Hi, we've got fab customers asking for a cabinet that feeds NMP solvent to their process tools from two 200 L drums. Today they shift hoses by hand, breathe the vapour and stop the line at each drum change. I want an exhausted steel-drum delivery cabinet that carries on from the second drum while somebody swaps the first. It should give 25 L/min at 3 bar, filtered to 0.1 micron, and a dead pump or clogged filter may cut that to 20 but no lower. Their pipework is rated 6.9 bar, so we can never exceed that. Plan on 60 a year, and parts plus build under €45,000 each.

Drums are 585 mm over the hoops, 890 high, up to 250 kg, with a G2 bung. They arrive on roller carts 320 mm high. The filler will fit hardware of ours into the bung if we ask. Space is 3.0 m wide, 1.8 m deep and 3.0 m high including roof connections, with aisles at the front and right only. Keep it under 1.2 t dry, because it gets rolled into place. From above they give us 5.5 to 7 bar air and 2 to 7 bar nitrogen (both 12.7 mm tube), 230 V, G1/2 fire water and a 150 mm duct drawing 300 m³/h. Solvent leaves upward in 19.05 mm tube. Waste goes out low on the right through G1.

NMP runs at 15 to 35 °C, burns (flash point 91 °C) and is bad for people. So: a spill of 220 L stays inside, and any leak, lost extraction, lost air or lost power ends with the solvent shut off. People must see the drums without opening anything, and take a 1 L sample without being exposed.

**Design reasoning**

**What the drums and the solvent demand**

The heaviest moving load is a 250 kg drum rolling in at 320 mm; I design each bed for 3,000 N. The liquid side must hold 6.9 bar. At 25 L/min, the 15.85 mm bore of the given outlet tube runs at 4.17×10⁻⁴ / 1.97×10⁻⁴ = 2.1 m/s, so I use that tube throughout the main circuit.

NMP attacks nitrile, FKM and PVC. Wetted metal is therefore 316L, apart from a small 301 spring in each dispense head, with FFKM, PTFE, PCTFE and PFA where something must seal, slide or be light. The dry frame and shell are 304, which serves the cost aim.

**Two drums side by side, machinery beside them**

One drum behind the other would save width, but the rear one could not be changed while the front one delivers. Side by side, each drum has its own door with a clear opening of 742 x 1272 mm.

Pumps and valves could go above the drums. A drum's top stands at 320 + 890 = 1210 mm and hands need room over it, so the ceiling is at 1642. Pumps up there would have to hold the whole suction lift. In a room on the right they sit at 389 mm, almost level with the drum's floor. The suction line peaks at 1480, so priming takes 1.16 m of liquid, about 0.12 bar. After that the falling leg gives most of it back.

The space over the ceiling takes the gas regulators. The body comes to 2500 x 1500 x 2000 mm.

**A lance that never leaves its drum**

A dip tube that reaches the drum's floor makes a lance about 880 mm long. Over the drum there are only 432 mm. Drawing a wet lance inside the cabinet would need a far taller bay, and drawing it outside would drip solvent in the aisle. So the filler screws an insert with its dip tube into the G2 bung and closes it with a cap, which comes off only under extraction.

One dispense head per drum then makes the liquid and gas connections. Three stepped bores in the insert, of 56, 42 and 26 mm, separate gas, return and supply, and an M72 x 3 nut pulls the head down. A blade in the insert lifts the head's poppet by 5 mm, so an uncoupled head shuts its own supply; a check valve holds the return. Between drums it parks in a blind cup.

Once a loose tread plate is lifted off the bed, the drum rolls over 50 mm rollers into a curved cradle, and a drop-in bar holds it there. Even if two rollers take the whole drum, each carries 125 kg against its 160 kg rating.

**Pumps that can stall and share the work**

An electric pump would need a motor fit for solvent vapour and would have to self-prime. An air-driven double-diaphragm pump primes itself, and simply stalls against a shut line. The fold works at a mean diameter of 82 mm, or 5280 mm², and the stroke is 12 mm: 5280 x 12 x 2 = 0.127 L a cycle. Two pumps give 25 L/min at 98 cycles a minute each; one gives 20 at 157.

The diaphragms and air valves are bought. Chambers are turned and milled from 316L, and the dry centre block from aluminium. Both ports face the valve module through face-seal unions, and slots in the base let a pump slide 12 mm off them.

With 7 bar air a stalled pump could pass the 6.9 bar limit. A relief valve spills back to suction at 350 N / 590 mm² of diaphragm round its seat = 5.9 bar. A similar valve with a 180 N spring holds the delivery at 3 bar and returns the surplus to the drum.

**One valve, repeated**

Twelve separate valves would need many tees and welds. Instead, one 160 x 80 x 45 mm milled block carries two seats and a common gallery, and each cabinet uses six. That makes 360 identical blocks a year, a quantity that pays for a fixture but not for a casting tool.

Each valve is opened by air and shut by a spring. At 6.9 bar the diaphragm, with a mean diameter of 33 mm, pushes with 0.69 x 855 = 590 N; the spring holds 680 N. At 4 mm of lift the spring reaches about 915 N, while 5.5 bar on 1976 mm² of piston gives 1087 N. The relief and back-pressure valves share the bonnet, piston, diaphragm and poppet. That makes 840 sets a year, enough for a small mould for the beaded FFKM diaphragm.

Two 10-inch cartridges stand in parallel, each between its own valves. The bowl's hoop stress is 0.69 x 88.9 / (2 x 2) = 15 MPa.

**Shell, sump and air**

A plastic cabinet resists solvent but feeds a fire. I choose a welded frame of 40 mm 304 tube with sheet of 1.5 and 2 mm. At 60 a year, laser cutting, folding and sawing need no dedicated tools. Each folded sheet asks for one thickness throughout and an inside bend radius equal to it.

One folded sump lies under drums and pumps, so no leak has to find the right tray. It covers 3.42 m² at a mean depth of 146 mm, and falls 0.4° to its drain.

Air enters through slots low in the doors and leaves by a plenum in the rear corner. Bare slots would let the jet from a holed drum into the aisle, so a steel hood behind them opens only downward and ends 75 mm below them. A cross duct draws from the top of the pump room. At 300 m³/h the 147 mm bore runs at 4.9 m/s. Wired-glass windows of 500 x 860 mm show the drums. Sprinklers cover both bays and the pump room.

**Ordinary controls in a purged box**

Flameproof housings for every control unit would be heavy and dear. I put standard rail-mounted units in one nitrogen-purged box, which serves the cost aim. The price is a wait: 20 L/min for 90 minutes changes the box's 311 L 5.8 times before power comes on.

A leak, vapour or lost draught stops the pumps and vents the valves' pilot air. Each drum door shuts off only its own bay's valves. Samples fill a bottle behind a small hatch, and only while it is shut.

**Order of assembly**

The base, sump, inner walls and column are welded first. The valve module is welded on the bench and lowered in from above; the fire main and gas panel follow before the roof closes. Then the sump is water-tested. Feet, castors, valve tops, filters and bench-tested pumps come next, followed by roller beds, heads, hoses and wiring. Doors and rear panels go on last, before the leak test.

**Check against the brief**

- **Size:** met; about 2550 x 1575 x 2660 mm over handles and roof lines, in a space of 3000 x 1800 x 3000 mm.
- **Mass:** estimated at 855 to 975 kg; to be weighed. The four castors carry 400 kg each.
- **Drums and carts:** the openings and the 320 mm roller height are met; an opening is 742 mm wide for a 585 mm drum, and its top is at 1586 mm, over the drum's 1210 mm. The holding bar counts on the drum's shell being about 571 mm between its hoops; to be tried.
- **Drum load:** to be tested. The arched ledgers under the beds are the members I trust least, so the first base gets a proof load.
- **Flow:** 25 L/min, and 20 on one pump or one filter, are to be tested on 5.5 bar air.
- **Filtration:** the cartridge is rated at 0.1 micron; particle count to be tested.
- **Pressure limit:** missed in a shut-in outlet line, otherwise to be tested. The relief valve is set at 5.9 bar, which leaves 1.0 bar for the rise as it opens to full flow. But liquid trapped between the shut delivery valve and a shut tool swells as it warms, and nothing relieves it. That line needs a thermal relief valve to the process drain, like the one on the return line.
- **Spill:** volume met, about 480 L against 220 L. A jet from a holed drum against the drum doors' hoods is to be tested.
- **Drum change without a stop:** the change-over is provided for and to be tested; keeping live solvent off whoever swaps a drum is missed. Drum A's hoses pass 330 mm behind drum B's bung and need a steel cover. At the partition they alternate with drum B's hoses, 55 mm apart in one upright row, so a cover round the pair would catch B's return hose. The hose outlets have to be laid out anew, so that a cover fits and the joints under it can still be tightened. The bays are one room, so a leak at the live head could also spray straight across at whoever swaps the other drum, and a splash screen must stand between them. Bay B is exhausted only through bay A, so the screen must stay open above the heads and behind the drums; its edges and its fixing have to be worked out, and the draught past it measured.
- **Shut-off on a fault:** missed. Springs shut all twelve valves without air or power, but at 6.9 bar only 680 - 590 = 90 N is left for seal friction and for seating. The valve spring must press harder when shut and stiffen less over its 4 mm, worked out from measured friction so that 5.5 bar still opens the valve; the cap may grow taller. Such a spring's longer squeeze can outlast the cap screws' 16 mm of thread, so studs and nuts must hold the cap until the spring is slack. The sensor chain needs its own test. The draught switch must be set against a measured flow.
- **Services and waste:** met at the given sizes: 12.7 mm tube for air and nitrogen, G1/2 for fire water, 150 mm for the duct and 19.05 mm for solvent. The sump and the process drain each leave low on the right through G1.
- **Access:** reach is to be tried; changing a pump or filter without a stop is missed. Drums and samples are served from the front, pumps and filters from the right. The filters are 665 mm in, and the bung is 820 mm behind the front, so people lean. Opening the service door stops delivery until it is shut and reset, so changing a pump or filter interrupts the supply. That breaks the 20 L/min floor, so I ask the buyer: can such changes wait for a planned stop, or must we pay for a pump room laid out anew, with each pump and filter walled off from the live lines behind a door of its own?
- **View:** met; the windows start at 660 mm, so the upper 550 mm of each drum shows.
- **Sampling:** a 1 L bottle fits; exposure to be measured.
- **Cost:** not costed; parts and build must still be priced against the €45,000. The repeated block, untooled sheet, the 304 frame and shell and the purged box serve it.

The model that follows has neither the stronger valve spring with its studs, nor the splash screen, nor the hose cover, nor the outlet line's thermal relief valve, nor a new pump room. I hold back its release for the spring, the screen, the cover and the relief valve; the pump room waits for the buyer's answer.

design.py (build123d, millimetres) builds the pieces and their assembly, and ends with product, the parts list, where each made piece names the folder of its shop programs. Its other words: bodies: what moves as one, the first standing still; joins: how the copies of a body hold; joints: a tree, each at 0 in the pose drawn; stops: copies that meet at the end of a range; springs: their two ends; order: each copy with the way it comes from, and how far; show: about six seconds of the product at work; carries: the load of its use; yearly: how many are made in a year; spec: the ratings, loads, sizes and flows of such a product; drives: what moves each axis; tools: tool points with their payload; harnesses: wires and cables with their ends, holds and runs, cut to length. Part 1 of 9:

FILE: design.py
"""Dual-drum NMP delivery cabinet: two drum bays under a gas panel, a pump room and a purged control box."""
from contextlib import contextmanager
from math import cos, degrees, radians, sin, sqrt, tan

from build123d import *


X, Y, Z = Vector(1, 0, 0), Vector(0, 1, 0), Vector(0, 0, 1)
BOTH = (-1, 1)

# ---- Standards
PITCH = {3: 0.5, 4: 0.7, 5: 0.8, 6: 1, 8: 1.25, 10: 1.5, 16: 2}  # ISO metric coarse
CLEAR = {3: 3.4, 4: 4.5, 5: 5.5, 6: 6.6, 8: 9}  # ISO 273 medium
G18, G14, G12, G1, G2 = (9.73, 0.907), (13.16, 1.337), (20.96, 1.814), (33.25, 2.309), (59.61, 2.309)  # ISO 228: diameter, pitch
G12_STUD, G12_PORT = 14, 15  # ISO 1179: length of a G1/2 stud, depth of its port's thread
LINE_UNION, GAS_UNION = (31.75, 1.411), (25.4, 1.814)  # 1 1/4-18 and 1-14, of O-ring face-seal unions
CLINCH_HOLE = {4: 5.4, 5: 6.4}
LINE, GAS_LINE = (19.05, 1.6, 40), (12.7, 1.2, 26)  # ASTM A269 tube: diameter, wall, bend radius
VENT_LINE, THIN_LINE, DRAIN_LINE = (9.53, 0.9, 24), (6.35, 0.9, 15), (25.4, 1.6, 45)
LINE_BORE = LINE[0] - 2 * LINE[1]

# ---- Body and frame
WIDTH, HEIGHT, FLOOR_GAP = 2500, 2000, 100
DEPTH = 1500
TUBE, TUBE_R, THICK_WALL, THIN_WALL = 40, 4, 3, 2  # walls
SKIN, PANEL, PLATE = 2, 1.5, 3  # sheet thicknesses
ROOF_Z, BASE_RAIL_H = HEIGHT - SKIN, 80
BASE_TOP, RAIL_Z = FLOOR_GAP + BASE_RAIL_H, ROOF_Z - TUBE
INNER_FRONT, INNER_REAR, INNER_RIGHT = TUBE + SKIN, DEPTH - TUBE - SKIN, WIDTH - TUBE - SKIN
LINER_Y = DEPTH - TUBE - PANEL  # the inner sheet of the bays' double rear wall
COLUMN_X, SILL_Z, LINTEL_Z = 1584, 298, 1602
CEILING_Z, BAYS_X, BAYS_W = LINTEL_Z + TUBE, (TUBE + COLUMN_X) / 2, COLUMN_X - TUBE
PANEL_RIM, STOP_LAP, ONTO_RADIUS = 20, 18, 0.5  # the last: a flush sheet runs on to touch the tube's corner
SIDE_POST_Y, SIDE_PANEL_H = 666, (RAIL_Z - BASE_TOP) / 2
SERVICE_Y, SERVICE_W = (SIDE_POST_Y + DEPTH - TUBE / 2) / 2, DEPTH - 1.5 * TUBE - SIDE_POST_Y
REAR_PITCH, REAR_PANEL_H, REAR_PANEL_Z, REAR_SCREW_X = 826, 1850, 1065, 402
REAR_SCREW_ZS = [REAR_PANEL_Z + 560 * (k - 1.5) for k in range(4)]
FOOT_PLATE, FOOT_PLATE_T, FOOT_INSET, MIDDLE_FOOT_X = 170, 8, 20, 1610
MIDDLE_PLATE = (-154, 36, 80)  # ends from the foot, depth
FOOT_BOSS_D, FOOT_SPIGOT, FOOT_BOSS_H = 26, 22, 16
CASTOR_INSET, CASTOR_HOLES, CASTOR_TOP, CASTOR_TRAIL, CASTOR_DROP, WHEEL_D = 110, 60, 5, 18, 57, 60
BUFFER, BUFFER_Z, BUFFER_PITCH, BUFFER_SCREW_PITCH = (30, 105, 12), 212, 235, 35
LIFT_PLUG_W, LIFT_PLUG_H, LIFT_THREAD = TUBE - 2 * THICK_WALL - 0.2, 45, 28  # take DIN 580 M16 eye bolts in the corner posts
POST_AXES = [(x, y) for x in (TUBE / 2, WIDTH - TUBE / 2) for y in (TUBE / 2, DEPTH - TUBE / 2)]
PAD_T, HINGE_BAR_T, WELD_NUT_H, WELD_NUT_HOLE = 6, 5, 5, 8.1  # tapped backing for M6 and M5

# ---- Doors
DOOR_GAP, DOOR_RIM, DOOR_Z, GAS_DOOR_Z = 4, 36, 950, 1800
DRUM_DOOR, GAS_DOOR, CONTROL_DOOR = (766, 1296), (744, 308), (458, 1296)
BAY_XS = [BAYS_X + s * (DRUM_DOOR[0] + DOOR_GAP) / 2 for s in BOTH]
GAS_DOOR_XS = [BAYS_X + s * (GAS_DOOR[0] / 2 + DOOR_GAP + TUBE / 2) for s in BOTH]
CONTROL_X = WIDTH - TUBE - DOOR_GAP - CONTROL_DOOR[0] / 2
JAMB_X = CONTROL_X - CONTROL_DOOR[0] / 2 - DOOR_GAP
GASKET_W, GASKET_T, STOP_W = 12, 6, 12  # the rim sinks 2 into soft EPDM foam, of 20 kPa at most so that the stop bears the cam
HINGE, HINGE_T, HINGE_AXIS, HINGE_HOLE = 50, 6, 7, 15
TALL_HINGES, GAS_HINGES, HATCH_HINGES = (-555, -185, 185, 555), (-90, 90), (-70, 70)
DRUM_WINDOW, GAS_WINDOW, WINDOW_R, DRUM_WINDOW_UP = (500, 860), (548, 200), 10, 140
PANE_T, PANE_LAP, SEAL_T, SEAL_SET, GLAZING_OUT, GLAZING_PITCH = 6, 12, 2.5, 2, 19, 240
GLAZING_H, GLAZING_SCREWS = PANE_T + 2 * SEAL_SET, [(k * GLAZING_PITCH, 0, 0) for k in (-1, 0, 1)]
MESH_PITCH, MESH_WIRE, MESH_T = 20, 0.5, 1.1
LATCH_X, LATCH_UP, GAS_LATCH_UP = 48, 189, 39  # spindle: from the free edge, over the door's middle
LATCH_L, GAS_LATCH_L, LATCH_W, LATCH_TOP, LATCH_SCREWS = 128, 112, 30, 17, (-35, -80)
LATCH_T, LEVER_W, LEVER_T, LEVER_L, GAS_LEVER_L, LEVER_LIFT = 12, 18, 10, 100, 72, 50  # the lever swings out by degrees before it turns
PANEL_HOLE = 22.5  # IEC 60947-5-1 operators; also the latch barrels
CAM_REACH, CAM_W, CAM_T, CAM_SQUARE, CAM_RAMP, CAM_SLOPE = 46, 28, 6, 8, 3.3, 30  # bears 250 N of gasket and purge pressure
HATCH_CAM_REACH, HATCH_CAM_W, HATCH_CAM_T = 24, 24, 4
CAM_TOOLING = [(13, 0), (29, 0)]  # holes that hold the cam for milling
SLOT, SLOT_UP, SHUTTER_TRAVEL = (14, 100), -472, 14
SLOT_XS = [s * (36 + 30 * k) for s in BOTH for k in range(7)]
SHUTTER, SHUTTER_RIM, SHUTTER_PLAY, SHUTTER_SET = (500, 134), 12, 0.4, 3
SWITCH_IN, SWITCH_UP, MAGNET_UP, SWITCH_HOLES = 110, 650, 620, 36  # interlock: from the free edge, over the middle
INNER_SKIN_BACK, INNER_SKIN_WINDOW, DOOR_RIB_L = 30, ((-195, 195), (-170, 530)), 410  # the control door is a closed box under its operators
BAFFLE, BAFFLE_UP, BAFFLE_BACK = (540, 210), -495, 50  # hood behind a door's slots; it drips inside the sump's rim

# ---- Sump
SUMP_FALL, SUMP_LOW_Z = 0.4, 142  # degrees toward the drain; underside at the low end
SUMP_BEARER_XS = (BAY_XS[0], BAYS_X, BAY_XS[1], 1560, 2040)  # the second and fourth lie under the roller beds' rails
LEDGER, LEDGER_WALL, LEDGER_Z, LEDGER_L, LEDGER_FOOT, LEDGER_WEB = 50, 4, 230, 2410, 70, 58
BEARER_TOP = LEDGER_Z + TUBE
DRAIN_X, DRAIN_Y, DRAIN_Z, DRAIN_RUN, NIPPLE_L = 2420, 1240, 45, 100, 32
WASTE_X, WASTE_Y, WASTE_BOSS_H = WIDTH - DRAIN_RUN - NIPPLE_L, 1290, 45  # the closed process drain, which passes through the sump
LEAK_X, LEAK_Y, LEAK_Z = 2428, 1073, 185
REAR_SILL_XS, UPSTAND = ((WIDTH + REAR_PITCH + TUBE) / 2, WIDTH - TUBE), 25  # sills join the pump room's walls to the sump's rim

# ---- Control column
POCKET_X, POCKET_W, POCKET_D = 1765, 216, 130
SCANNER_Z, SCANNER_H, SAMPLER_Z, SAMPLER_H, HATCH_Z, HATCH_H = 1304, 300, 972, 100, 690, 300
SAMPLE_BOX_D, KEEPER, KEEPER_BACK = 165, 15, 17.3
SAMPLE_DRAIN_D, SAMPLE_WELL, BOTTLE_SHELF_GAP, SPOUT_OUT = 30, 40, 20, 60  # the box's floor under the sill, the shelf behind it, the spout before its valve
HATCH_SILL_Z, HATCH_LIP_W, HATCH_SENSOR = HATCH_Z - HATCH_H / 2, 190, (78, 125, 27)  # the sensor: from the hatch's middle, behind its face
LOCK_X, SAMPLE_VALVE_X = 74, 40  # from the pockets' middle
POCKET_BACK = SKIN + POCKET_D
SAMPLE_AXIS = 23  # valve passages behind the pocket's back
SPOUT_X, SPOUT_Y = POCKET_X + SAMPLE_VALVE_X, POCKET_BACK + SAMPLE_AXIS - SPOUT_OUT
SCANNER_AT, SCANNER_CORD = (-6, 42), (88, 132)  # on the pocket's back
SCANNER_STUDS = [(0, 0, 0), (0, -120, 0)]
DIAL_Z, DIAL_BEZEL, DIAL_CASE, DIAL_STUD = 1800, 121, 114, 45
TOWER_X, TOWER_Z, TOWER_W, TOWER_H, TOWER_PROUD, TOWER_SCREW = 2204, 1800, 90, 210, 40, 120
TOWER_TIERS = {"red": (18, 46), "amber": (-18, 18), "green": (-54, -18)}
SCREEN_UP, SCREEN_BEZEL, SCREEN_GLASS, SCREEN_NOTCH = 400, (318, 243), (220, 170), (100, 5)
SCREEN_CUT, SCREEN_STUDS = (280, 205), (298, 223)
BUTTON_UP, BUTTON_PITCH, STOP_UP = 179, 82, 77
BOX_X, BOX_Y = 1980, 400  # left and rear of the control box

# ---- Drum bays
DRUM_Y, CRADLE_R, CRADLE_ANGLE, CRADLE_H, SHELF_Y, SHELF_Z = 1040, 298, 140, 48, 1130, 740  # for ISO 15750 drums of 585
PLENUM_X, PLENUM_W, PLENUM_Y = 161, 194, 1300
PLENUM_SLOT, PLENUM_SLOT_PITCH, PLENUM_ROWS = (10, 64), 24.5, (860, 947, 1256, 1343)
MAT, MAT_Z, MAT_STUD, MAT_ASIDE = (736, 376, 3), 541, (250, 110), 15
MAT_XS = [x - BAYS_X + s * MAT_ASIDE for x, s in zip(BAY_XS, BOTH)]
VENT_Y, VENT_TOP, VENT_SEAT, VENT_BENDS = 1430, 1350, 18, {"A": (388, 1148), "B": (1246, 1092)}
VENT_TAPPING = (22, 0, 14)  # on the drum's side of a vent valve
PARK_XS, PARK_Z, CUP_SEAT = (530, 1290), 1450, 24
PARK_Y, PARK_TURNS, PARK_ASIDE, PARK_W = 660, (92, 112), 75, 110  # in reach from the door, the hose ports turned to the rear
CROSS_DUCT_D, CROSS_DUCT_WALL, CROSS_DUCT_Z = 101.6, 1, 1900  # draws a third of the exhaust from the top of the pump room
DETECTOR_X, DETECTOR_Z, DETECTOR_STUD = 1533, 1332, 62
DETECTORS = [(DETECTOR_X, DETECTOR_Z), (1625, 1740)]  # the second under the mouth of the cross duct
FORK_Y, FORK_Z, FORK_OUT = 220, 1260, 48
ROLLER_D, ROLLER_L, ROLLER_Z, BED_W, BED_L = 50, 630, 295, 640, 1380
ROLLER_YS = [115 + 170 * k for k in range(8)]
BED_RAIL_H, BED_FOOT, BED_BOLT_OUT, BED_BOLT_Y = 110, 45, 32, 675
BED_BOLT_XS = [x + s * (BED_W / 2 + BED_BOLT_OUT) for x in BAY_XS for s in BOTH]
AXLE_HEX, BED_TIE, BED_TIE_YS, BED_TIE_UP = 14, 25, (200, 880), 20
TREAD_YS, TREAD_LIP, TREAD_T = (146, 725), 45, 4  # the plate that a fitter stands on to service the rear wall
SENSOR_BAR_Y, SENSOR_Z, SENSOR_XS = 1360, 372, (-36, 0)  # the level switch meets the drum square, on its centre line
CHOCK_Y, CHOCK_H, SOCKET_W, SOCKET_H, SOCKET_TOP, SOCKET_DEPTH = 748, 150, 35, 70, 315, 55  # the bar that keeps a drum within 5 of its cradle
CHOCK_X, CHOCK_LIFT, CHOCK_BORE, SOCKET_DRAIN = (BED_W - SOCKET_W) / 2, SOCKET_DEPTH - 5, 26, 10
CLAMP_L, CLAMP_W, CLAMP_SPREAD, CLAMP_BITE, CLAMP_Z = 100, 26, 52, 12, 707
BOND_STUDS = [(x + 340, 1200, SHELF_Z) for x in BAY_XS]  # for the drums' earth leads

# ---- Dispense heads and drum inserts
HEAD_THREAD, PLUG_THREAD, PLUG_PORT = (72, 3), (30, 1.5), 11.5
HEAD_STEPS = ((56, 14), (42, 28), (26, 40))  # the insert's bores and their floors: gas, return, supply
HEAD_NOSES, HEAD_RINGS = (11, 25, 38), (6, 20, 33)  # ends of the nose's steps, middles of their rings
HEAD_D, HEAD_H, HEAD_SEAT, HEAD_FLAT, HEAD_COLLAR, HEAD_LIFT, HEAD_CHAMBER = 62, 92, 44, 28, 4, 6, 27
RETURN_PORT_Z, SUPPLY_PORT_Z, GAS_PORT_Z, GAS_PORT_ANGLES = 28, 60, 24, (90, 180)
RETURN_WAY_R, RETURN_WAY_ANGLES, HEAD_WAY_D, HEAD_PORT_DEPTH, GAS_PORT_DEPTH = 16, (-33, -11, 11, 33), 5, 18, 11
INSERT_FLANGE, INSERT_BODY, INSERT_SOCKET, DIP_L, NUB_BAR, BUNG_GASKET_T = 32, 54, 64, 815, 4, 3  # the tube ends 8 over the drum's floor
HOSE_Y, HOSE_TAIL_L, HOSE_BOSS_OUT = 1150, 50, 22
HOSE_ZS = {"supply B": 1425, "supply A": 1480, "return B": 1535, "return A": 1590}
HANGER_X, HANGER_W, HANGER_HOLE = 900, 100, 42

# ---- Valve module
UPRIGHT_X, UPRIGHT_YS, MODULE_Y, LINE_X = 1730, (460, 1340), 930, 1835
PLATE_ZS = (380, 1850)
PLATE_X = UPRIGHT_X + TUBE / 2 + PLATE
BLOCK_W, BLOCK_T, PORT_DOWN, GALLERY_Y, BLOCK_BOLT_Y = 80, 45, 29, 18, 32
SADDLE_H, SADDLE_W, SADDLE_L, SADDLE_FOOT = LINE_X - (BLOCK_T - PORT_DOWN) - PLATE_X, 96, 40, 18
PLATE_WINDOWS = [(us, zs) for us, rows in (((-420, -70), [(440, 860), (940, 1350), (1530, 1650)]), ((70, 360), [(440, 860), (940, 1250)])) for zs in rows]
SOCKET_D, SOCKET_L, STUB_L, TEE_ARM = 19, 5, 20, 40
SEAT_BORE, SEAT_D, SEAT_DOWN, CHAMBER_D, CHAMBER_DOWN, RECESS_D, RECESS_DOWN = 15, 21, 10, 46, 16, 58, 4
RISER_D, RISER_X, RISER_Y = 11, 7.5, 15
BONNET_D, BONNET_H, BONNET_SCREWS, CYLINDER_D, STEM_D, PILOT_Z = 78, 44, 48, 54, 20, 22
PISTON_TOP, VALVE_LIFT, CAP_FLANGE, CAP_TOP = 36, 4, 54, 90
CAP_SCREW_L, CAP_THREAD = 70, 17  # the screws hold by 4.5 before the cap meets the free spring
VALVE_SPRING = {"wire": 5, "outer": 35, "active_coils": 4, "free_length": 59.5, "fitted_length": 48}  # 680 N: only 90 over the push of 6.9 bar
BACK_PRESSURE_SPRING = {"wire": 3, "outer": 27, "active_coils": 4, "free_length": 48, "fitted_length": 34}  # 180 N: 3 bar on 590 mm2 of diaphragm
RELIEF_SPRING = {"wire": 4, "outer": 30, "active_coils": 4, "free_length": 45, "fitted_length": 34}  # 350 N: 6 bar
HEAD_SPRING = {"wire": 1.2, "outer": 13.2, "active_coils": 5, "free_length": 31, "fitted_length": 23}  # 17 N
BLOCKS = {  # along the plate, height, turn
    "source": (340, 1320, 90), "pump": (0, 440, 0), "feed": (0, 678, 180),
    "filtrate": (0, 1720, 0), "outlet": (-330, 1756, 180), "return": (340, 1520, 90)}
END_REACH, SIDE_REACH = BLOCK_W + STUB_L, BLOCK_W / 2 + STUB_L  # a block's middle to the ends of its stubs
SUCTION_Z, FEED_Z, FILTRATE_Z = BLOCKS["pump"][1] + GALLERY_Y, BLOCKS["feed"][1] - GALLERY_Y, BLOCKS["filtrate"][1] + GALLERY_Y
MAIN_U, TEE_U = BLOCKS["source"][0] - GALLERY_Y, END_REACH + TEE_ARM
SINGLES = {  # the line comes in under the diaphragm, and spills through the seat
    "relief": (TEE_U + GALLERY_Y, FEED_Z + TEE_ARM + SIDE_REACH, 90), "back pressure": (MAIN_U, FILTRATE_Z - GALLERY_Y, 0)}
SPILL_Z = SINGLES["relief"][1]
FILTER_VENT_Y, THERMAL_RELIEF_Y = -28, 2  # after the back-pressure seat: a filter vent from each side, and the thermal relief
RETURN_TAPPINGS = [(x, FILTER_VENT_Y, -PORT_DOWN) for x in (-BLOCK_W / 2, BLOCK_W / 2)] + [(BLOCK_W / 2, THERMAL_RELIEF_Y, -PORT_DOWN)]
PLATE_TIES, UPRIGHT_TIES, BEARER_TIE_Y = {"vent": 1600, "drain": 1030}, (1200, 900, 480), 1375
FILTER_U, FILTER_Z, FILTER_H, FILTER_FLAT, FILTER_PORT, FILTER_WAY_R = 190, 1384, 64, 51, 46, 33
FILTER_THREAD, FILTER_BORE, FILTER_SCREWS = (110, 2), 92, (30, 72)
CARTRIDGE_SOCKET, BOWL_D, BOWL_L = 44.5, 88.9, 225  # code 222 socket, 10 inch cartridge
OUTLET_X, OUTLET_TOP = 2151, 2330
OUTLET_Y = MODULE_Y + BLOCKS["outlet"][0] + BLOCK_W / 2

# ---- Double-diaphragm pumps of 0.127 L a cycle: the two give 30 L/min at 118 cycles a minute each, one alone draws about 25
PUMP_X, PUMP_U, PUMP_D, PUMP_FLAT, PUMP_STROKE = 2095, 270, 156, 67, 12
CENTRE_L, PUMP_CHAMBER_L, PUMP_BORE, PUMP_RIM, PUMP_BOLT_R = 60, 60, 104, 116, 67
PUMP_PLATE_D, ROD_D, ROD_L, BUSH_D = 60, 16, 56, 24
AIR_FLOOR = ROD_L / 2 - PUMP_STROKE / 2
AIR_FLAT, AIR_WAY_X, AIR_WAY_Y, AIR_SCREW, AIR_VALVE = 74, 40, 9, 18, (30, 48, 58)
TRIP_X, TRIP_Y, TRIP_Z, TRIP_THREAD = 23, 10, 9.5, (8, 1)  # the poppets that the inner plates strike to reverse the stroke
CHECK_D, CHECK_L, CHECK_AT, CHECK_BORE, CHECK_SEAT_T, BALL_D = 28, 30, 38, 14, 5, 18
MANIFOLD_W, MANIFOLD_T, MANIFOLD_SCREW = 60, 30, 24.5
PUMP_L, CHECK_X = CENTRE_L + 2 * PUMP_CHAMBER_L, CENTRE_L / 2 + CHECK_AT
PUMP_BASE, PUMP_BEARER_PITCH, PUMP_STUD_PITCH, PUMP_SLOT, PUMP_STUD_OFF = (264, 110, 22), 220, 84, 24, 4  # the slots let a pump draw 12 off its unions
PUMP_Z = BEARER_TOP + PUMP_BASE[2] + MANIFOLD_T + PUMP_FLAT
UNION_BODY_L, UNION_GLAND_L, UNION_ENGAGES = 40, 30, 10
PUMP_PORT_X, PUMP_PORT_UP = PUMP_X - PUMP_L / 2 - STUB_L - UNION_BODY_L - UNION_GLAND_L, PUMP_FLAT + MANIFOLD_T / 2
SHUT_OFF_Z, SHUT_OFF_SEAT = (PUMP_Z + PUMP_PORT_UP + FEED_Z) / 2, 22  # the hand valve in each pump's discharge

# ---- Gas panel
GAS_PLATE_Y, GAS_PLATE_W, GAS_PLATE_TOP, GAS_STUD_Y = 110, 1316, 1940, 88
GAS_STUD_XS = [BAYS_X + x for x in (-620, -90, 90, 620)]
NITROGEN_X, AIR_X, REGULATOR_PITCH, KNOB_Z, GAUGE_Z = 502, 1210, 150, 1739, 1859
REGULATOR_XS = [x + k * REGULATOR_PITCH for x in (NITROGEN_X, AIR_X) for k in (-1, 0, 1)]
NECK_THREAD, HEADER_BACK, GAUGE_TUBE_BACK, GAS_TEE_ARM = (42, 1.5), 104, 54, 35
HEADER_Y = GAS_PLATE_Y + HEADER_BACK
FLOWMETER_X, FLOWMETER_Z, FLOWMETER_PORT = 205, 1806, 85
INLET_XS, INLET_TOP, UNION_SEAT = (1115, 1381), 2580, 50  # nitrogen, air
INLET_FACE = 22  # under the roof, where a header comes off its union
INLET_RUN = 100  # back toward the building's mains

# ---- Roof
DUCT_X, DUCT_Y, DUCT_D, FLANGE_D, FLANGE_T, FLANGE_BOLT_R = 174, 1380, 150, 212, 4, 92.5
FLANGE_ZS, ELBOW_Z = (2226, 2420), 2526
DAMPER_Z, DAMPER_FRONT, DAMPER_BUSH_L = 2152, 115, 15
DUCT_GAUGE_Z, DUCT_GAUGE_OUT = 2309, 112
PROBE_Z = HEIGHT + DUCT_D / 3  # the draught is taken where the stream into the stub is narrowest, under the damper
FIRE_X, FIRE_Y = 1735, 270
FIRE_TEE_X, FIRE_Z = 1650, 1900  # the main runs over both drums' axes
BAY_HEAT_AT, PUMP_HEAT_AT, HEAT_HEAD_L = (BAYS_X, 860), (1200, 1920), 40  # heat detectors in ceiling and partition
GLAND_XS, GLAND_Y = (2292, 2327), 200
COVER_Y, COVER_HOLE = 620, (480, 560)  # access to the back of the gas panel
COVER_STUDS = [(s * (COVER_HOLE[0] / 2 + 14), k * COVER_HOLE[1] / 2) for s in BOTH for k in BOTH]

# ---- Control gear
GEAR_X, GEAR_PLATE, GEAR_POSTS, GEAR_POST_L = 2227, (410, 1200), (380, 1170), 20
GEAR_Y = BOX_Y - PANEL - GEAR_POST_L - PLATE
DIN_L, DIN_UPS, DIN_SCREW_X = 300, (420, 170, -80, -330), 142  # EN 60715 rails, 35 x 7.5
TRUNK, TRUNK_X, TRUNK_SCREW = (40, 1060, 60), 180, 480
BANK_X, BANK_Z, BANK_CUT, BANK_SCREWS, BANK_PITCH = 2200, 1750, (260, 50), (284, 74), 16
FIELD_GLAND_Y, FIELD_GLAND_ZS, SMALL_GLAND_Z, PURGE_IN_Z, PURGE_VENT_Z = 330, (1645, 1755, 1810, 1915), 1860, 1700, 400
PURGE_REFERENCE = (150, 1510)  # where the purge controller takes the pump room's pressure
ISOLATOR_Y, ISOLATOR_Z, SLEEVE = 260, 1650, (30, 3)  # on the right side
GROMMET_HOLE, LOOM_X, LOOM_Z = 20, PUMP_X + PUMP_BEARER_PITCH / 2, 1700
PARTITION_GROMMETS = [(y, 1709) for y in (300, 335, 370, 405)] + [(330, 1800), (370, 1800), (300, 1665)]
SAFETY_GROMMET, PARTITION_TIES = (1160, 1800), [(y, 1840) for y in (1000, 520)]
CEILING_GROMMETS = [(x + 150, 860) for x in PARK_XS] + [(BAYS_X, 180), (1500, 1250)] + [(x + 80, 1400) for x, _ in VENT_BENDS.values()]
BED_GROMMET, BAR_TIE_X = (SENSOR_BAR_Y + 10, SENSOR_Z), 270
CABLE_RAIL_X, CABLE_RAIL_YS, CABLE_RAIL_Z = 1640, (375, 1250), 1660
CEILING_TIES = {"purge": [(620, 345), (1000, 345)], "blanket A": [(585, 620)], "blanket B": [(1050, 700)], "dial": [(292, 950), (600, 440), (1150, 440)],
                "cables": [(385, 1100), (680, 520), (1000, 520), (1400, 520), (1400, 950)], "gas valves": [(770, 310), (1150, 290), (1380, 290)],
                "safety": [(x, SAFETY_GROMMET[0]) for x in (960, 1340)]}
EARTH_BAR, EARTH_BAR_X, EARTH_BAR_Z = (300, 25), 2235, 1640  # on the control box's back
EARTH_STUDS = {"mains": -135, "supply": -75, "strip": 135}  # along the bar: a stud for each conductor
DOOR_EARTH, DOOR_TIE_X, DOOR_TIE_UPS = (110, 80), 165, (130, -40)  # on the control door, from its middle
BOX_TIE = (110, 640)  # on the control box's right side
RING_T = 0.8  # tongue of a ring terminal


def sump_z(x):
    """Height of the sump's underside."""
    return SUMP_LOW_Z + (WIDTH - TUBE - x) * tan(radians(SUMP_FALL))


def on_line(u, z, x=LINE_X):
    """A point of the pipework, u along the valve plate."""
    return (x, MODULE_Y + u, z)


def drum_route(block_name, port, hose):
    """From a branch port, round the rear edge of the valve plate, to a hose boss in the partition."""
    u, z, _ = BLOCKS[block_name]
    z, turn, end = z + port * BLOCK_W / 2, u + SIDE_REACH + 80, COLUMN_X + SKIN + STUB_L
    return [on_line(u + SIDE_REACH, z), on_line(turn, z), on_line(turn, z, end + 80), (end + 80, HOSE_Y, HOSE_ZS[hose]), (end, HOSE_Y, HOSE_ZS[hose])]


def suction_route(side):
    port, z = side * BLOCK_W / 2, PUMP_Z - PUMP_PORT_UP
    return [on_line(port, BLOCKS["pump"][1] - SIDE_REACH), on_line(port, z), on_line(side * PUMP_U, z), on_line(side * PUMP_U, z, PUMP_PORT_X)]


def header_route(middle, turn_x, inlet_x):
    bends = [(middle + REGULATOR_PITCH + GAS_TEE_ARM, KNOB_Z), (turn_x, KNOB_Z), (turn_x, 1890), (inlet_x, 1890), (inlet_x, HEIGHT - INLET_FACE - UNION_GLAND_L)]
    return [(x, HEADER_Y, z) for x, z in bends]


def vent_route(bay):
    x, z = VENT_BENDS[bay]
    return [(PLENUM_X + PLENUM_W / 2 + VENT_SEAT, VENT_Y, z), (x, VENT_Y, z), (x, VENT_Y, VENT_TOP)]


# ---- Centre lines of the tubes
OUTLET_STUB_Z, CEILING_STUB_Z = BLOCKS["outlet"][1] + SIDE_REACH, CEILING_Z + SKIN + STUB_L
ROUTES = {
    "Supply pipe A": (LINE, drum_route("source", 1, "supply A")),
    "Supply pipe B": (LINE, drum_route("source", -1, "supply B")),
    "Return pipe A": (LINE, drum_route("return", 1, "return A")),
    "Return pipe B": (LINE, drum_route("return", -1, "return B")),
    "Source spool": (LINE, [on_line(MAIN_U, BLOCKS["source"][1] - END_REACH), on_line(MAIN_U, SPILL_Z + TEE_ARM)]),
    "Spill spool": (LINE, [on_line(SINGLES["relief"][0] + SIDE_REACH, SPILL_Z), on_line(MAIN_U - TEE_ARM, SPILL_Z)]),
    "Suction main": (LINE, [on_line(MAIN_U, SPILL_Z - TEE_ARM), on_line(MAIN_U, SUCTION_Z), on_line(END_REACH, SUCTION_Z)]),
    "Front suction pipe": (LINE, suction_route(-1)),
    "Rear suction pipe": (LINE, suction_route(1)),
    "Discharge pipe": (LINE, [on_line(0, PUMP_Z + PUMP_PORT_UP, PUMP_PORT_X), on_line(0, PUMP_Z + PUMP_PORT_UP), on_line(0, SHUT_OFF_Z - SHUT_OFF_SEAT)]),
    "Discharge elbow": (LINE, [on_line(PUMP_U, SHUT_OFF_Z + SHUT_OFF_SEAT), on_line(PUMP_U, FEED_Z), on_line(TEE_U + TEE_ARM, FEED_Z)]),
    "Feed pipe": (LINE, [on_line(BLOCK_W / 2, BLOCKS["feed"][1] + SIDE_REACH), on_line(BLOCK_W / 2, FILTER_Z + FILTER_PORT),
                         on_line(FILTER_U - FILTER_FLAT - STUB_L, FILTER_Z + FILTER_PORT)]),
    "Filtrate pipe": (LINE, [on_line(FILTER_U, FILTER_Z + FILTER_H + STUB_L), on_line(FILTER_U, 1550), on_line(BLOCK_W / 2, 1550),
                             on_line(BLOCK_W / 2, BLOCKS["filtrate"][1] - SIDE_REACH)]),
    "Delivery spool": (LINE, [on_line(-END_REACH, FILTRATE_Z), on_line(BLOCKS["outlet"][0] + END_REACH, FILTRATE_Z)]),
    "Surplus spool": (LINE, [on_line(END_REACH, FILTRATE_Z), on_line(SINGLES["back pressure"][0] - SIDE_REACH, FILTRATE_Z)]),
    "Return spool": (LINE, [on_line(MAIN_U, SINGLES["back pressure"][1] - SIDE_REACH), on_line(MAIN_U, BLOCKS["return"][1] + END_REACH)]),
    "Outlet pipe": (LINE, [(LINE_X, OUTLET_Y, OUTLET_STUB_Z), (LINE_X, OUTLET_Y, 1897), (OUTLET_X, OUTLET_Y, 1897), (OUTLET_X, OUTLET_Y, ROOF_Z - STUB_L)]),
    "Sample line": (THIN_LINE, [(LINE_X, OUTLET_Y - BLOCK_W, OUTLET_STUB_Z), (LINE_X, OUTLET_Y - BLOCK_W, 1870), (LINE_X, 250, 1870), (LINE_X, 250, SAMPLER_Z),
                                (POCKET_X - SAMPLE_VALVE_X, 250, SAMPLER_Z), (POCKET_X - SAMPLE_VALVE_X, POCKET_BACK + SAMPLE_AXIS + 18, SAMPLER_Z)]),
    "Sample spout": (THIN_LINE, [(0, 0, 0), (0, -140, 0), (0, -170, SPOUT_OUT), (0, -195, SPOUT_OUT)]),
    "Nitrogen feed tube": (GAS_LINE, header_route(NITROGEN_X, 770, INLET_XS[0])),
    "Air feed tube": (GAS_LINE, header_route(AIR_X, 1465, INLET_XS[1])),
    "Inlet riser": (GAS_LINE, [(0, 0, HEIGHT + UNION_SEAT), (0, 0, INLET_TOP), (0, INLET_RUN, INLET_TOP)]),
    "Gauge tube": (THIN_LINE, [(0, GAS_PLATE_Y + GAUGE_TUBE_BACK, KNOB_Z + 32), (0, GAS_PLATE_Y + GAUGE_TUBE_BACK, GAUGE_Z), (0, GAS_PLATE_Y + 22, GAUGE_Z)]),
    "Vent tube A": (VENT_LINE, vent_route("A")),
    "Vent tube B": (VENT_LINE, vent_route("B")),
    "Draught probe": (GAS_LINE, [(PLENUM_X + PLENUM_W / 2 - PANEL, DUCT_Y, GAS_DOOR_Z), (DUCT_X, DUCT_Y, GAS_DOOR_Z), (DUCT_X, DUCT_Y, PROBE_Z)]),
    "Fire drop": (LINE, [(FIRE_TEE_X, DRUM_Y - TEE_ARM, FIRE_Z), (FIRE_TEE_X, FIRE_Y + 150, FIRE_Z), (FIRE_X, FIRE_Y, FIRE_Z), (FIRE_X, FIRE_Y, ROOF_Z - STUB_L)]),
    "Fire branch": (LINE, [(x, DRUM_Y, FIRE_Z) for x in (FIRE_TEE_X - TEE_ARM, BAY_XS[1] + TEE_ARM)]),
    "Sprinkler drop": (LINE, [(BAY_XS[1], DRUM_Y, z) for z in (FIRE_Z - TEE_ARM, CEILING_STUB_Z)]),
    "Sprinkler arm": (LINE, [(BAY_XS[1] - TEE_ARM, DRUM_Y, FIRE_Z), (BAY_XS[0], DRUM_Y, FIRE_Z), (BAY_XS[0], DRUM_Y, CEILING_STUB_Z)]),
    "Loom rail": (GAS_LINE, [(LOOM_X, MODULE_Y, BEARER_TOP), (LOOM_X, MODULE_Y, LOOM_Z), (LOOM_X, BOX_Y, LOOM_Z)]),
    "Cable rail": (GAS_LINE, [(COLUMN_X + SKIN, CABLE_RAIL_YS[1], SENSOR_Z), *[(CABLE_RAIL_X, y, SENSOR_Z) for y in CABLE_RAIL_YS[::-1]],
                              *[(x, CABLE_RAIL_YS[0], CABLE_RAIL_Z) for x in (CABLE_RAIL_X, BOX_X)]]),
    "Drum chock": (DRAIN_LINE, [(-CHOCK_X, 0, 0), (-CHOCK_X, 0, CHOCK_H), (CHOCK_X, 0, CHOCK_H), (CHOCK_X, 0, 0)]),
    "Drain elbow": (DRAIN_LINE, [(0, 0, -10), (0, 0, DRAIN_Z - SUMP_LOW_Z), (0, -DRAIN_RUN, DRAIN_Z - SUMP_LOW_Z)]),
}


# ======== Sketches and features that the pieces share ========
ORIGIN = (0, 0, 0)
ON_BASE = (Align.CENTER, Align.CENTER, Align.MIN)
FLIP = Rot(180, 0, 0)


def toward(point, along, x_dir=None):
    """A place whose z axis points along the given way."""
    along = Vector(along).normalized()
    if x_dir is None:
        x_dir = Y if abs(along.X) > 0.99 else X
    return Location(Plane(point, x_dir - along * along.dot(x_dir), along))


def front(x, z, y=0):
    return toward((x, y, z), -Y)


def rear(x, z, y=DEPTH):
    return toward((x, y, z), Y, -X)


def right(y, z, x=WIDTH):
    return toward((x, y, z), X)


def span(size, middle=0):
    return (middle - size / 2, middle + size / 2)


def corners(w, h, *z):
    return [(sx * w / 2, sy * h / 2, *z) for sx in BOTH for sy in BOTH]


def radial(r, angle, *z):
    return (r * cos(radians(angle)), r * sin(radians(angle)), *z)


def bolt_circle(r, count, *z, start=0):
    return [radial(r, start + 360 * k / count, *z) for k in range(count)]


def boss(d, length, along=Z, *points, mode=Mode.ADD):
    with Locations(*[toward(p, along) for p in points or [ORIGIN]]):
        Cylinder(d / 2, length, align=ON_BASE, mode=mode)


def hexagon(across, length, along=Z, point=ORIGIN, mode=Mode.ADD):
    with BuildSketch(Plane(toward(point, along))) as section:
        RegularPolygon(across / 2, 6, major_radius=False)
    extrude(section.sketch, length, dir=along, mode=mode)


def slab(xs, ys, zs, r=0, mode=Mode.ADD):
    """A rectangular pad or pocket between the given limits, its upright edges rounded to r."""
    extrude(Pos(0, 0, min(zs)) * rectangle(xs, ys, r), abs(zs[1] - zs[0]), dir=Z, mode=mode)


def pocket(xs, ys, zs, r=0):
    slab(xs, ys, zs, r, Mode.SUBTRACT)


def bore(d, depth, along=Z, *points):
    """Through or flat-bottomed holes."""
    boss(d, depth, along, *points, mode=Mode.SUBTRACT)


def drill(d, depth, along=Z, *points):
    """Blind holes that end in the drill's point."""
    with BuildPart() as hole:
        revolve(half_section((0, 0), (d, 0), (d, depth), (0, depth + 0.3 * d)), Axis.Z)
    with Locations(*[toward(p, along) for p in points or [ORIGIN]]):
        add(hole.part, mode=Mode.SUBTRACT)


def tap(size, depth, along=Z, *points):
    """Blind tapped holes, drilled three pitches deeper than the thread."""
    d, pitch = size if isinstance(size, tuple) else (size, PITCH[size])
    drill(round(d - pitch + 0.01, 1), depth + round(3 * pitch, 1), along, *points)
    bore(d, depth, along, *points)


def rectangle(xs, ys, r=0):
    with BuildSketch() as sketch:
        with Locations((sum(xs) / 2, sum(ys) / 2)):
            Rectangle(abs(xs[1] - xs[0]), abs(ys[1] - ys[0]))
        if r:
            fillet(sketch.vertices(), r)
    return sketch.sketch


def border(size, outward, inward, r=4):
    """A frame that reaches so far outside and inside a rectangle."""
    w, h = size
    with BuildSketch() as sketch:
        RectangleRounded(w + 2 * outward, h + 2 * outward, 2)
        RectangleRounded(w - 2 * inward, h - 2 * inward, r, mode=Mode.SUBTRACT)
    return sketch.sketch


def slots(size, *points):
    """Round-ended slots, so wide and so high."""
    with BuildSketch() as sketch:
        with Locations(*points):
            SlotOverall(max(size), min(size), rotation=90 if size[1] > size[0] else 0)
    return sketch.sketch


def annulus(outside, inside):
    with BuildSketch() as sketch:
        Circle(outside / 2)
        Circle(inside / 2, mode=Mode.SUBTRACT)
    return sketch.sketch


def round_tube(d, wall, *_):
    return annulus(d, d - 2 * wall)


def box_tube(wall, w=TUBE, h=TUBE, r=TUBE_R):
    with BuildSketch() as sketch:
        RectangleRounded(w, h, r)
        RectangleRounded(w - 2 * wall, h - 2 * wall, r - wall, mode=Mode.SUBTRACT)
    return sketch.sketch


def half_section(*points):
    """What is revolved about z for a turned piece; the points are (diameter, z)."""
    with BuildSketch(Plane.XZ) as sketch:
        with BuildLine():
            Polyline(*[(d / 2, z) for d, z in points], close=True)
        make_face()
    return sketch.sketch


def ring_groove(d, root, z, cord):
    """Points of an O-ring groove in an outside diameter, in rising z."""
    return [(d, z - 0.7 * cord), (root, z - 0.7 * cord), (root, z + 0.7 * cord), (d, z + 0.7 * cord)]


def folded(t, *points):
    """Section of bent sheet: the points follow one face, the metal lies to their left, and the inside radius is t."""
    face = [Vector(p) for p in points]
    ways = [(b - a).normalized() for a, b in zip(face, face[1:])]
    lefts = [Z.cross(way) for way in ways]
    back = [p + (a + b) * (t / (1 + a.dot(b))) for p, a, b in zip(face, [lefts[0], *lefts], [*lefts, lefts[-1]])]
    with BuildSketch() as sketch:
        with BuildLine():
            Polyline(*face, *back[::-1], close=True)
        make_face()
        for k in range(1, len(face) - 1):
            inside, outside = (back[k], face[k]) if ways[k - 1].cross(ways[k]).Z > 0 else (face[k], back[k])
            fillet(sketch.vertices().sort_by_distance(inside)[0], t)
            fillet(sketch.vertices().sort_by_distance(outside)[0], 2 * t)
    return sketch.sketch


def tray(size, rim, t=PANEL, rims=4):
    """A face on z = 0 with its rims folded back, the fourth at +y; the corners are relieved."""
    w, h = size
    slab(span(w - 4 * t), span(h - 4 * t), (-t, 0))
    for turn, reach, length in sorted(((0, w, h), (180, w, h), (270, h, w), (90, h, w))[:rims]):
        section = folded(t, (reach / 2, -rim), (reach / 2, 0), (reach / 2 - 4 * t, 0))
        extrude(Rot(0, 0, turn) * (Plane.XZ * section), length / 2 - 2 * t, both=True)


def routed_tube(name):
    """A length of tube that starts at the piece's origin and follows its route."""
    (d, wall, radius), route = ROUTES[name]
    points = [Vector(p) - Vector(route[0]) for p in route]
    with BuildLine() as path:
        FilletPolyline(*points, radius=radius) if len(points) > 2 else Line(*points)
    sweep(toward(ORIGIN, points[1]) * round_tube(d, wall), path.wire())


def convoluted(hole, hub, free, rim, t, web, rise, root=0):
    """Half section of a diaphragm on z = 0: flat hub and rim t thick, and between them a rolling fold, thickened by root at its feet."""
    a, b, middle = hub / 2 + 0.5, free / 2 - 0.5, (hub + free) / 4
    with BuildSketch(Plane.XZ) as sketch:
        with BuildLine():
            Polyline((a, t), (hole / 2, t), (hole / 2, 0), (a + root, 0))
            ThreePointArc((a + root, 0), (middle, rise), (b - root, 0))
            Polyline((b - root, 0), (rim / 2, 0), (rim / 2, t), (b, t))
            ThreePointArc((b, t), (middle, rise + web), (a, t))
        make_face()
    return sketch.sketch


def coil(spring):
    extrude(round_tube(spring["outer"], spring["wire"]), spring["fitted_length"])


# ======== The parts list: each piece's function enters its own line ========
SS304, SS316L, ALUMINIUM, STAINLESS = "stainless steel 304", "stainless steel 316L", "aluminium 6061-T6", "stainless steel"
SPRING_WIRE, CLINCH_STEEL = "stainless spring steel 301", "stainless steel 17-4PH"  # the last is hard enough to clinch in 304
PIECES = {}


def listed(entry):
    def enter(make):
        folder = make.__name__.removeprefix("make_")
        name = " ".join(word.upper() if len(word) == 1 else word for word in folder.capitalize().split("_"))
        PIECES[name] = entry if "bought" in entry else {"folder": folder, **entry}
        return make
    return enter


def made(material=SS304, finish=STAINLESS, **words):
    return listed({"material": material, "finish": finish, **words})


def bought(sold_as, material="stainless steel 316", finish=STAINLESS, **words):
    return listed({"bought": sold_as, "material": material, "finish": finish, **words})


def thread(is_male, size, length, along, point):
    d, pitch = size if isinstance(size, tuple) else (size, PITCH[size])
    return {"male": is_male, "d": d, "pitch": pitch, "from": list(point), "to": list(Vector(point) + Vector(along) * length)}


def male(size, length, along=Z, point=ORIGIN):
    return thread(True, size, length, along, point)


def female(size, length, along=Z, point=ORIGIN):
    return thread(False, size, length, along, point)


# ======== Standard parts ========
ACROSS_FLATS, KEY = {4: 7, 5: 8, 6: 10, 8: 13, 10: 16}, {3: 2, 4: 2.5, 5: 3, 6: 4, 8: 5}
LOCK_WASHER = {5: (5.3, 10, 0.6), 6: (6.4, 11, 0.7)}  # DIN 6798 A: inside, outside, thickness


def shank(d, length):
    return [(0, -length), (d - 1, -length), (d, 0.5 - length)]


def make_cap_screw(d, length):
    head = {4: 7, 5: 8.5, 6: 10, 8: 13}[d]
    with BuildPart() as screw:
        revolve(half_section(*shank(d, length), (d, 0), (head, 0), (head, 0.9 * d), (head - 0.2 * d, d), (0, d)), Axis.Z)
        hexagon(min(d - 1, 6), 0.55 * d, -Z, (0, 0, d), Mode.SUBTRACT)
    return screw.part


def make_button_screw(d, length):
    head, high = {3: 5.7, 4: 7.6, 5: 9.5, 6: 10.5}[d], 0.55 * d
    with BuildPart() as screw:
        revolve(half_section(*shank(d, length), (d, 0), (head, 0), (head, 0.15 * high), (0.85 * head, 0.55 * high), (0.5 * head, high), (0, high)), Axis.Z)
        hexagon(KEY[d], 0.6 * high, -Z, (0, 0, high), Mode.SUBTRACT)
    return screw.part


def make_countersunk_screw(d, length):
    with BuildPart() as screw:
        revolve(half_section(*shank(d, length), (d, -0.62 * d), (2.24 * d, 0), (0, 0)), Axis.Z)
        hexagon(KEY[d], 0.4 * d, -Z, ORIGIN, Mode.SUBTRACT)
    return screw.part


def make_bolt(d, length):
    with BuildPart() as screw:
        revolve(half_section(*shank(d, length), (d, 0), (0, 0)), Axis.Z)
        hexagon(ACROSS_FLATS[d], {6: 4, 8: 5.3, 10: 6.4}[d])
    return screw.part


def make_nut(d):
    with BuildPart() as body:
        hexagon(ACROSS_FLATS[d], {4: 3.2, 5: 4.7, 6: 5.2, 8: 6.8, 10: 8.4}[d])
        Hole(d / 2)
    return body.part


def make_stud(d, length):
    with BuildPart() as stud:
        revolve(half_section((0, 0), (d, 0), (d, length - 0.6), (d - 1.2, length), (0, length)), Axis.Z)
    return stud.part


def make_clinch_nut(d):
    body = {4: 7.9, 5: 8.7}[d]
    with BuildPart() as clinch:
        revolve(half_section((d, -0.9), (CLINCH_HOLE[d], -0.9), (CLINCH_HOLE[d], 0), (body, 0), (body, 2), (d, 2)), Axis.Z)
    return clinch.part


@bought("hexagon weld nut DIN 929 M6", threads=[female(6, WELD_NUT_H)])
def make_weld_nut():
    with BuildPart() as body:
        hexagon(11, WELD_NUT_H)
        Hole(3)
    return body.part


def make_panel_nut(d, pitch):
    with BuildPart() as body:
        hexagon(round(1.15 * d + 3), 4)
        Hole(d / 2)
    return body.part


def make_lock_washer(d):
    inside, outside, t = LOCK_WASHER[d]
    with BuildPart() as washer:
        with BuildSketch():
            add(annulus(outside, inside))
            with PolarLocations(outside / 2, 12):
                Rectangle(2, 0.6, mode=Mode.SUBTRACT)  # the teeth, pressed flat
        extrude(amount=t)
    return washer.part


def make_o_ring(inside, cord):
    with BuildPart() as ring:
        Torus((inside + cord) / 2, cord / 2)
    return ring.part


def standard(name, sold_as, material="stainless steel 316", finish=STAINLESS, **words):
    PIECES[name] = {"bought": sold_as, "material": material, "finish": finish, **words}
    return name


def cap_screw(d, length):
    return standard(f"Cap screw M{d}x{length}", f"ISO4762 M{d}x{length}")


def button_screw(d, length):
    return standard(f"Button screw M{d}x{length}", f"ISO7380 M{d}x{length}")


def countersunk_screw(d, length):
    return standard(f"Countersunk screw M{d}x{length}", f"ISO10642 M{d}x{length}")


def bolt(d, length):
    return standard(f"Bolt M{d}x{length}", f"ISO4017 M{d}x{length}")

def nut(d):
    return standard(f"Nut M{d}", f"ISO4032 M{d}")


def clinch_stud(d, length):
    return standard(f"Clinch stud M{d}x{length}", f"STUD M{d}x{length}", CLINCH_STEEL)


def weld_stud(d, length):
    return standard(f"Weld stud M{d}x{length}", f"STUD M{d}x{length}", SS304)


def clinch_nut(d):
    return standard(f"Clinch nut M{d}", f"CLINCH M{d}", CLINCH_STEEL)


def panel_nut(d, pitch):
    return standard(f"Panel nut M{d}x{pitch}", f"thin panel lock nut M{d} x {pitch}", threads=[female((d, pitch), 4)])


def lock_washer(d):
    return standard(f"Lock washer M{d}", f"serrated lock washer DIN 6798 A M{d}")


def o_ring(inside, cord, compound="FFKM"):
    return standard(f"O-ring {inside}x{cord}", f"ORING {inside}x{cord}", f"rubber {compound}", "black rubber")


@bought("DIN315 M6")
def make_wing_nut():
    with BuildPart() as body:
        with BuildSketch(Plane.XZ):
            Polygon((-5, 2.8), (5, 2.8), (15, 13.8), (10.2, 15.6), (3.5, 7.8), (-3.5, 7.8), (-10.2, 15.6), (-15, 13.8), align=None)
        extrude(amount=1.2, both=True)
        Cone(6, 4.8, 7.8, align=ON_BASE)
        Hole(3)
    return body.part


# ======== Frame ========
def hinge_zs(middle, hinges):
    return [middle + up + s * HINGE_HOLE for up in hinges for s in BOTH]


HINGE_ON_POST = TUBE / 2 + DOOR_GAP / 2 - HINGE_HOLE
REAR_ON_POST = WIDTH / 2 - REAR_PITCH - REAR_SCREW_X - TUBE / 2


def upright(low, high, wall=THICK_WALL):
    extrude(Pos(0, 0, low) * box_tube(wall), high - low)


def rail_along_x(length, wall, h=TUBE):
    extrude(Plane.YZ * box_tube(wall, h=h), length / 2, both=True)


def rail_along_y(length, wall, h=TUBE):
    extrude(Plane.XZ * box_tube(wall, h=h), length / 2, both=True)


@made()
def make_front_left_post():
    with BuildPart() as post:
        upright(FLOOR_GAP, ROOF_Z)
        bore(CLEAR[5], THICK_WALL, Y, *[(HINGE_ON_POST, -TUBE / 2, z) for z in hinge_zs(DOOR_Z, TALL_HINGES) + hinge_zs(GAS_DOOR_Z, GAS_HINGES)])
    return post.part


@made()
def make_front_right_post():
    with BuildPart() as post:
        upright(FLOOR_GAP, ROOF_Z)
        bore(CLEAR[5], THICK_WALL, Y, *[(-HINGE_ON_POST, -TUBE / 2, z) for z in hinge_zs(DOOR_Z, TALL_HINGES)])
    return post.part


@made()
def make_rear_left_post():
    with BuildPart() as post:
        upright(FLOOR_GAP, ROOF_Z)
        bore(5, THICK_WALL, -Y, *[(REAR_ON_POST, TUBE / 2, z) for z in REAR_SCREW_ZS])
    return post.part


@made()
def make_rear_right_post():
    with BuildPart() as post:
        upright(FLOOR_GAP, ROOF_Z)
        bore(5, THICK_WALL, -Y, *[(-REAR_ON_POST, TUBE / 2, z) for z in REAR_SCREW_ZS])
        bore(CLEAR[5], THICK_WALL, -X, *[(TUBE / 2, -HINGE_ON_POST, z) for z in hinge_zs(DOOR_Z, TALL_HINGES)])
    return post.part


@made(threads=[female(16, LIFT_THREAD, -Z)])
def make_lifting_plug():
    with BuildPart() as plug:
        slab(span(LIFT_PLUG_W), span(LIFT_PLUG_W), (-LIFT_PLUG_H, 0), 4)
        tap(16, LIFT_THREAD, -Z)
    return plug.part


@made()
def make_rear_mullion():
    with BuildPart() as post:
        upright(BASE_TOP, RAIL_Z)
        bore(5, THICK_WALL, -Y, *[(s * (REAR_PITCH / 2 - REAR_SCREW_X), TUBE / 2, z) for s in BOTH for z in REAR_SCREW_ZS])
    return post.part


@made()
def make_side_post():
    with BuildPart() as post:
        upright(BASE_TOP, RAIL_Z, THIN_WALL)
    return post.part


@made()
def make_front_mullion():
    with BuildPart() as post:
        upright(CEILING_Z, RAIL_Z, THIN_WALL)
    return post.part


@made()
def make_plate_upright():
    with BuildPart() as post:
        upright(BEARER_TOP, RAIL_Z, THIN_WALL)
    return post.part


@made()
def make_centre_stile():
    with BuildPart() as bar:
        slab(span(6), (0, TUBE), (SILL_Z, CEILING_Z))
    return bar.part


@made()
def make_side_base_rail():
    with BuildPart() as rail:
        rail_along_y(DEPTH - 2 * TUBE, THIN_WALL, BASE_RAIL_H)
    return rail.part


@made()
def make_rear_base_rail():
    with BuildPart() as rail:
        rail_along_x(WIDTH - 2 * TUBE, THICK_WALL, BASE_RAIL_H)
        bore(FOOT_BOSS_D + 1, THICK_WALL, Z, (MIDDLE_FOOT_X - WIDTH / 2, 0, -BASE_RAIL_H / 2))  # lets the foot's boss in
    return rail.part


@made()
def make_front_base_rail():
    with BuildPart() as rail:
        rail_along_x(WIDTH - 2 * TUBE, THICK_WALL)
    return rail.part


@made()
def make_sump_bearer():
    with BuildPart() as rail:
        rail_along_y(DEPTH - 3 * TUBE, THIN_WALL)
    return rail.part


@made()
def make_top_rail():
    with BuildPart() as rail:
        rail_along_y(DEPTH - 2 * TUBE, THIN_WALL)
    return rail.part


@made()
def make_rear_top_rail():
    with BuildPart() as rail:
        rail_along_x(WIDTH - 2 * TUBE, THIN_WALL)
    return rail.part


@made()
def make_roof_beam():
    with BuildPart() as rail:
        rail_along_y(LINER_Y - INNER_FRONT, THIN_WALL)
    return rail.part


@made()
def make_plate_rail():
    with BuildPart() as rail:
        extrude(Plane.XZ * box_tube(THIN_WALL), DEPTH - UPRIGHT_YS[0])
    return rail.part


@made()
def make_front_rail():
    with BuildPart() as rail:
        rail_along_x(BAYS_W, THIN_WALL)
    return rail.part


@made()
def make_service_lintel():
    with BuildPart() as rail:
        rail_along_y(SERVICE_W, THIN_WALL)
    return rail.part


@made()
def make_plate_bearer():
    with BuildPart() as rail:
        rail_along_y(BED_L, THICK_WALL)
    return rail.part


@made()
def make_pump_bearer():
    with BuildPart() as rail:
        rail_along_y(BED_L, THIN_WALL)
    return rail.part


def ledger(side):
    """A bench that reaches to that side from a sump wall and stands over the sump's bearers; its top has weld nuts for the roller beds."""
    points = [(side * LEDGER, SUMP_LOW_Z), (side * LEDGER, LEDGER_Z), (0, LEDGER_Z)]
    extrude(Plane.YZ.offset(WIDTH / 2) * folded(LEDGER_WALL, *points[::side]), LEDGER_L / 2, both=True)
    split(bisect_by=Plane(on_sump(0, 0)).offset(SKIN))
    feet = sorted([*span(LEDGER_L - LEDGER_FOOT, WIDTH / 2), *SUMP_BEARER_XS])
    for a, b in zip(feet, feet[1:]):  # arches through which it drains and is washed
        arch = rectangle((a + LEDGER_FOOT / 2, b - LEDGER_FOOT / 2), (FLOOR_GAP, LEDGER_Z - LEDGER_WEB), 10)
        extrude(Plane.XZ * arch, LEDGER, both=True, mode=Mode.SUBTRACT)
    out = side * (DEPTH / 2 - BED_BOLT_Y - INNER_FRONT)
    bore(WELD_NUT_HOLE, LEDGER_WALL, -Z, *[(x, out, LEDGER_Z) for x in BED_BOLT_XS])


@made()
def make_ledger():
    with BuildPart() as angle:
        ledger(1)
    return angle.part


@made()
def make_rear_ledger():
    with BuildPart() as angle:
        ledger(-1)
    return angle.part


@made()
def make_corner_foot_plate():
    with BuildPart() as plate:
        slab((0, FOOT_PLATE), (0, FOOT_PLATE), (-FOOT_PLATE_T, 0), TUBE_R)
        bore(FOOT_SPIGOT + 0.4, FOOT_PLATE_T, -Z, (FOOT_INSET, FOOT_INSET, 0))
        bore(8, FOOT_PLATE_T, -Z, *[(CASTOR_INSET + x, CASTOR_INSET + y, 0) for x, y in corners(CASTOR_HOLES, CASTOR_HOLES)])
    return plate.part


@made()
def make_middle_foot_plate():
    with BuildPart() as plate:
        slab(MIDDLE_PLATE[:2], (0, MIDDLE_PLATE[2]), span(FOOT_PLATE_T), TUBE_R)
        with Locations((0, FOOT_INSET)):
            Hole((FOOT_SPIGOT + 0.4) / 2)
    return plate.part
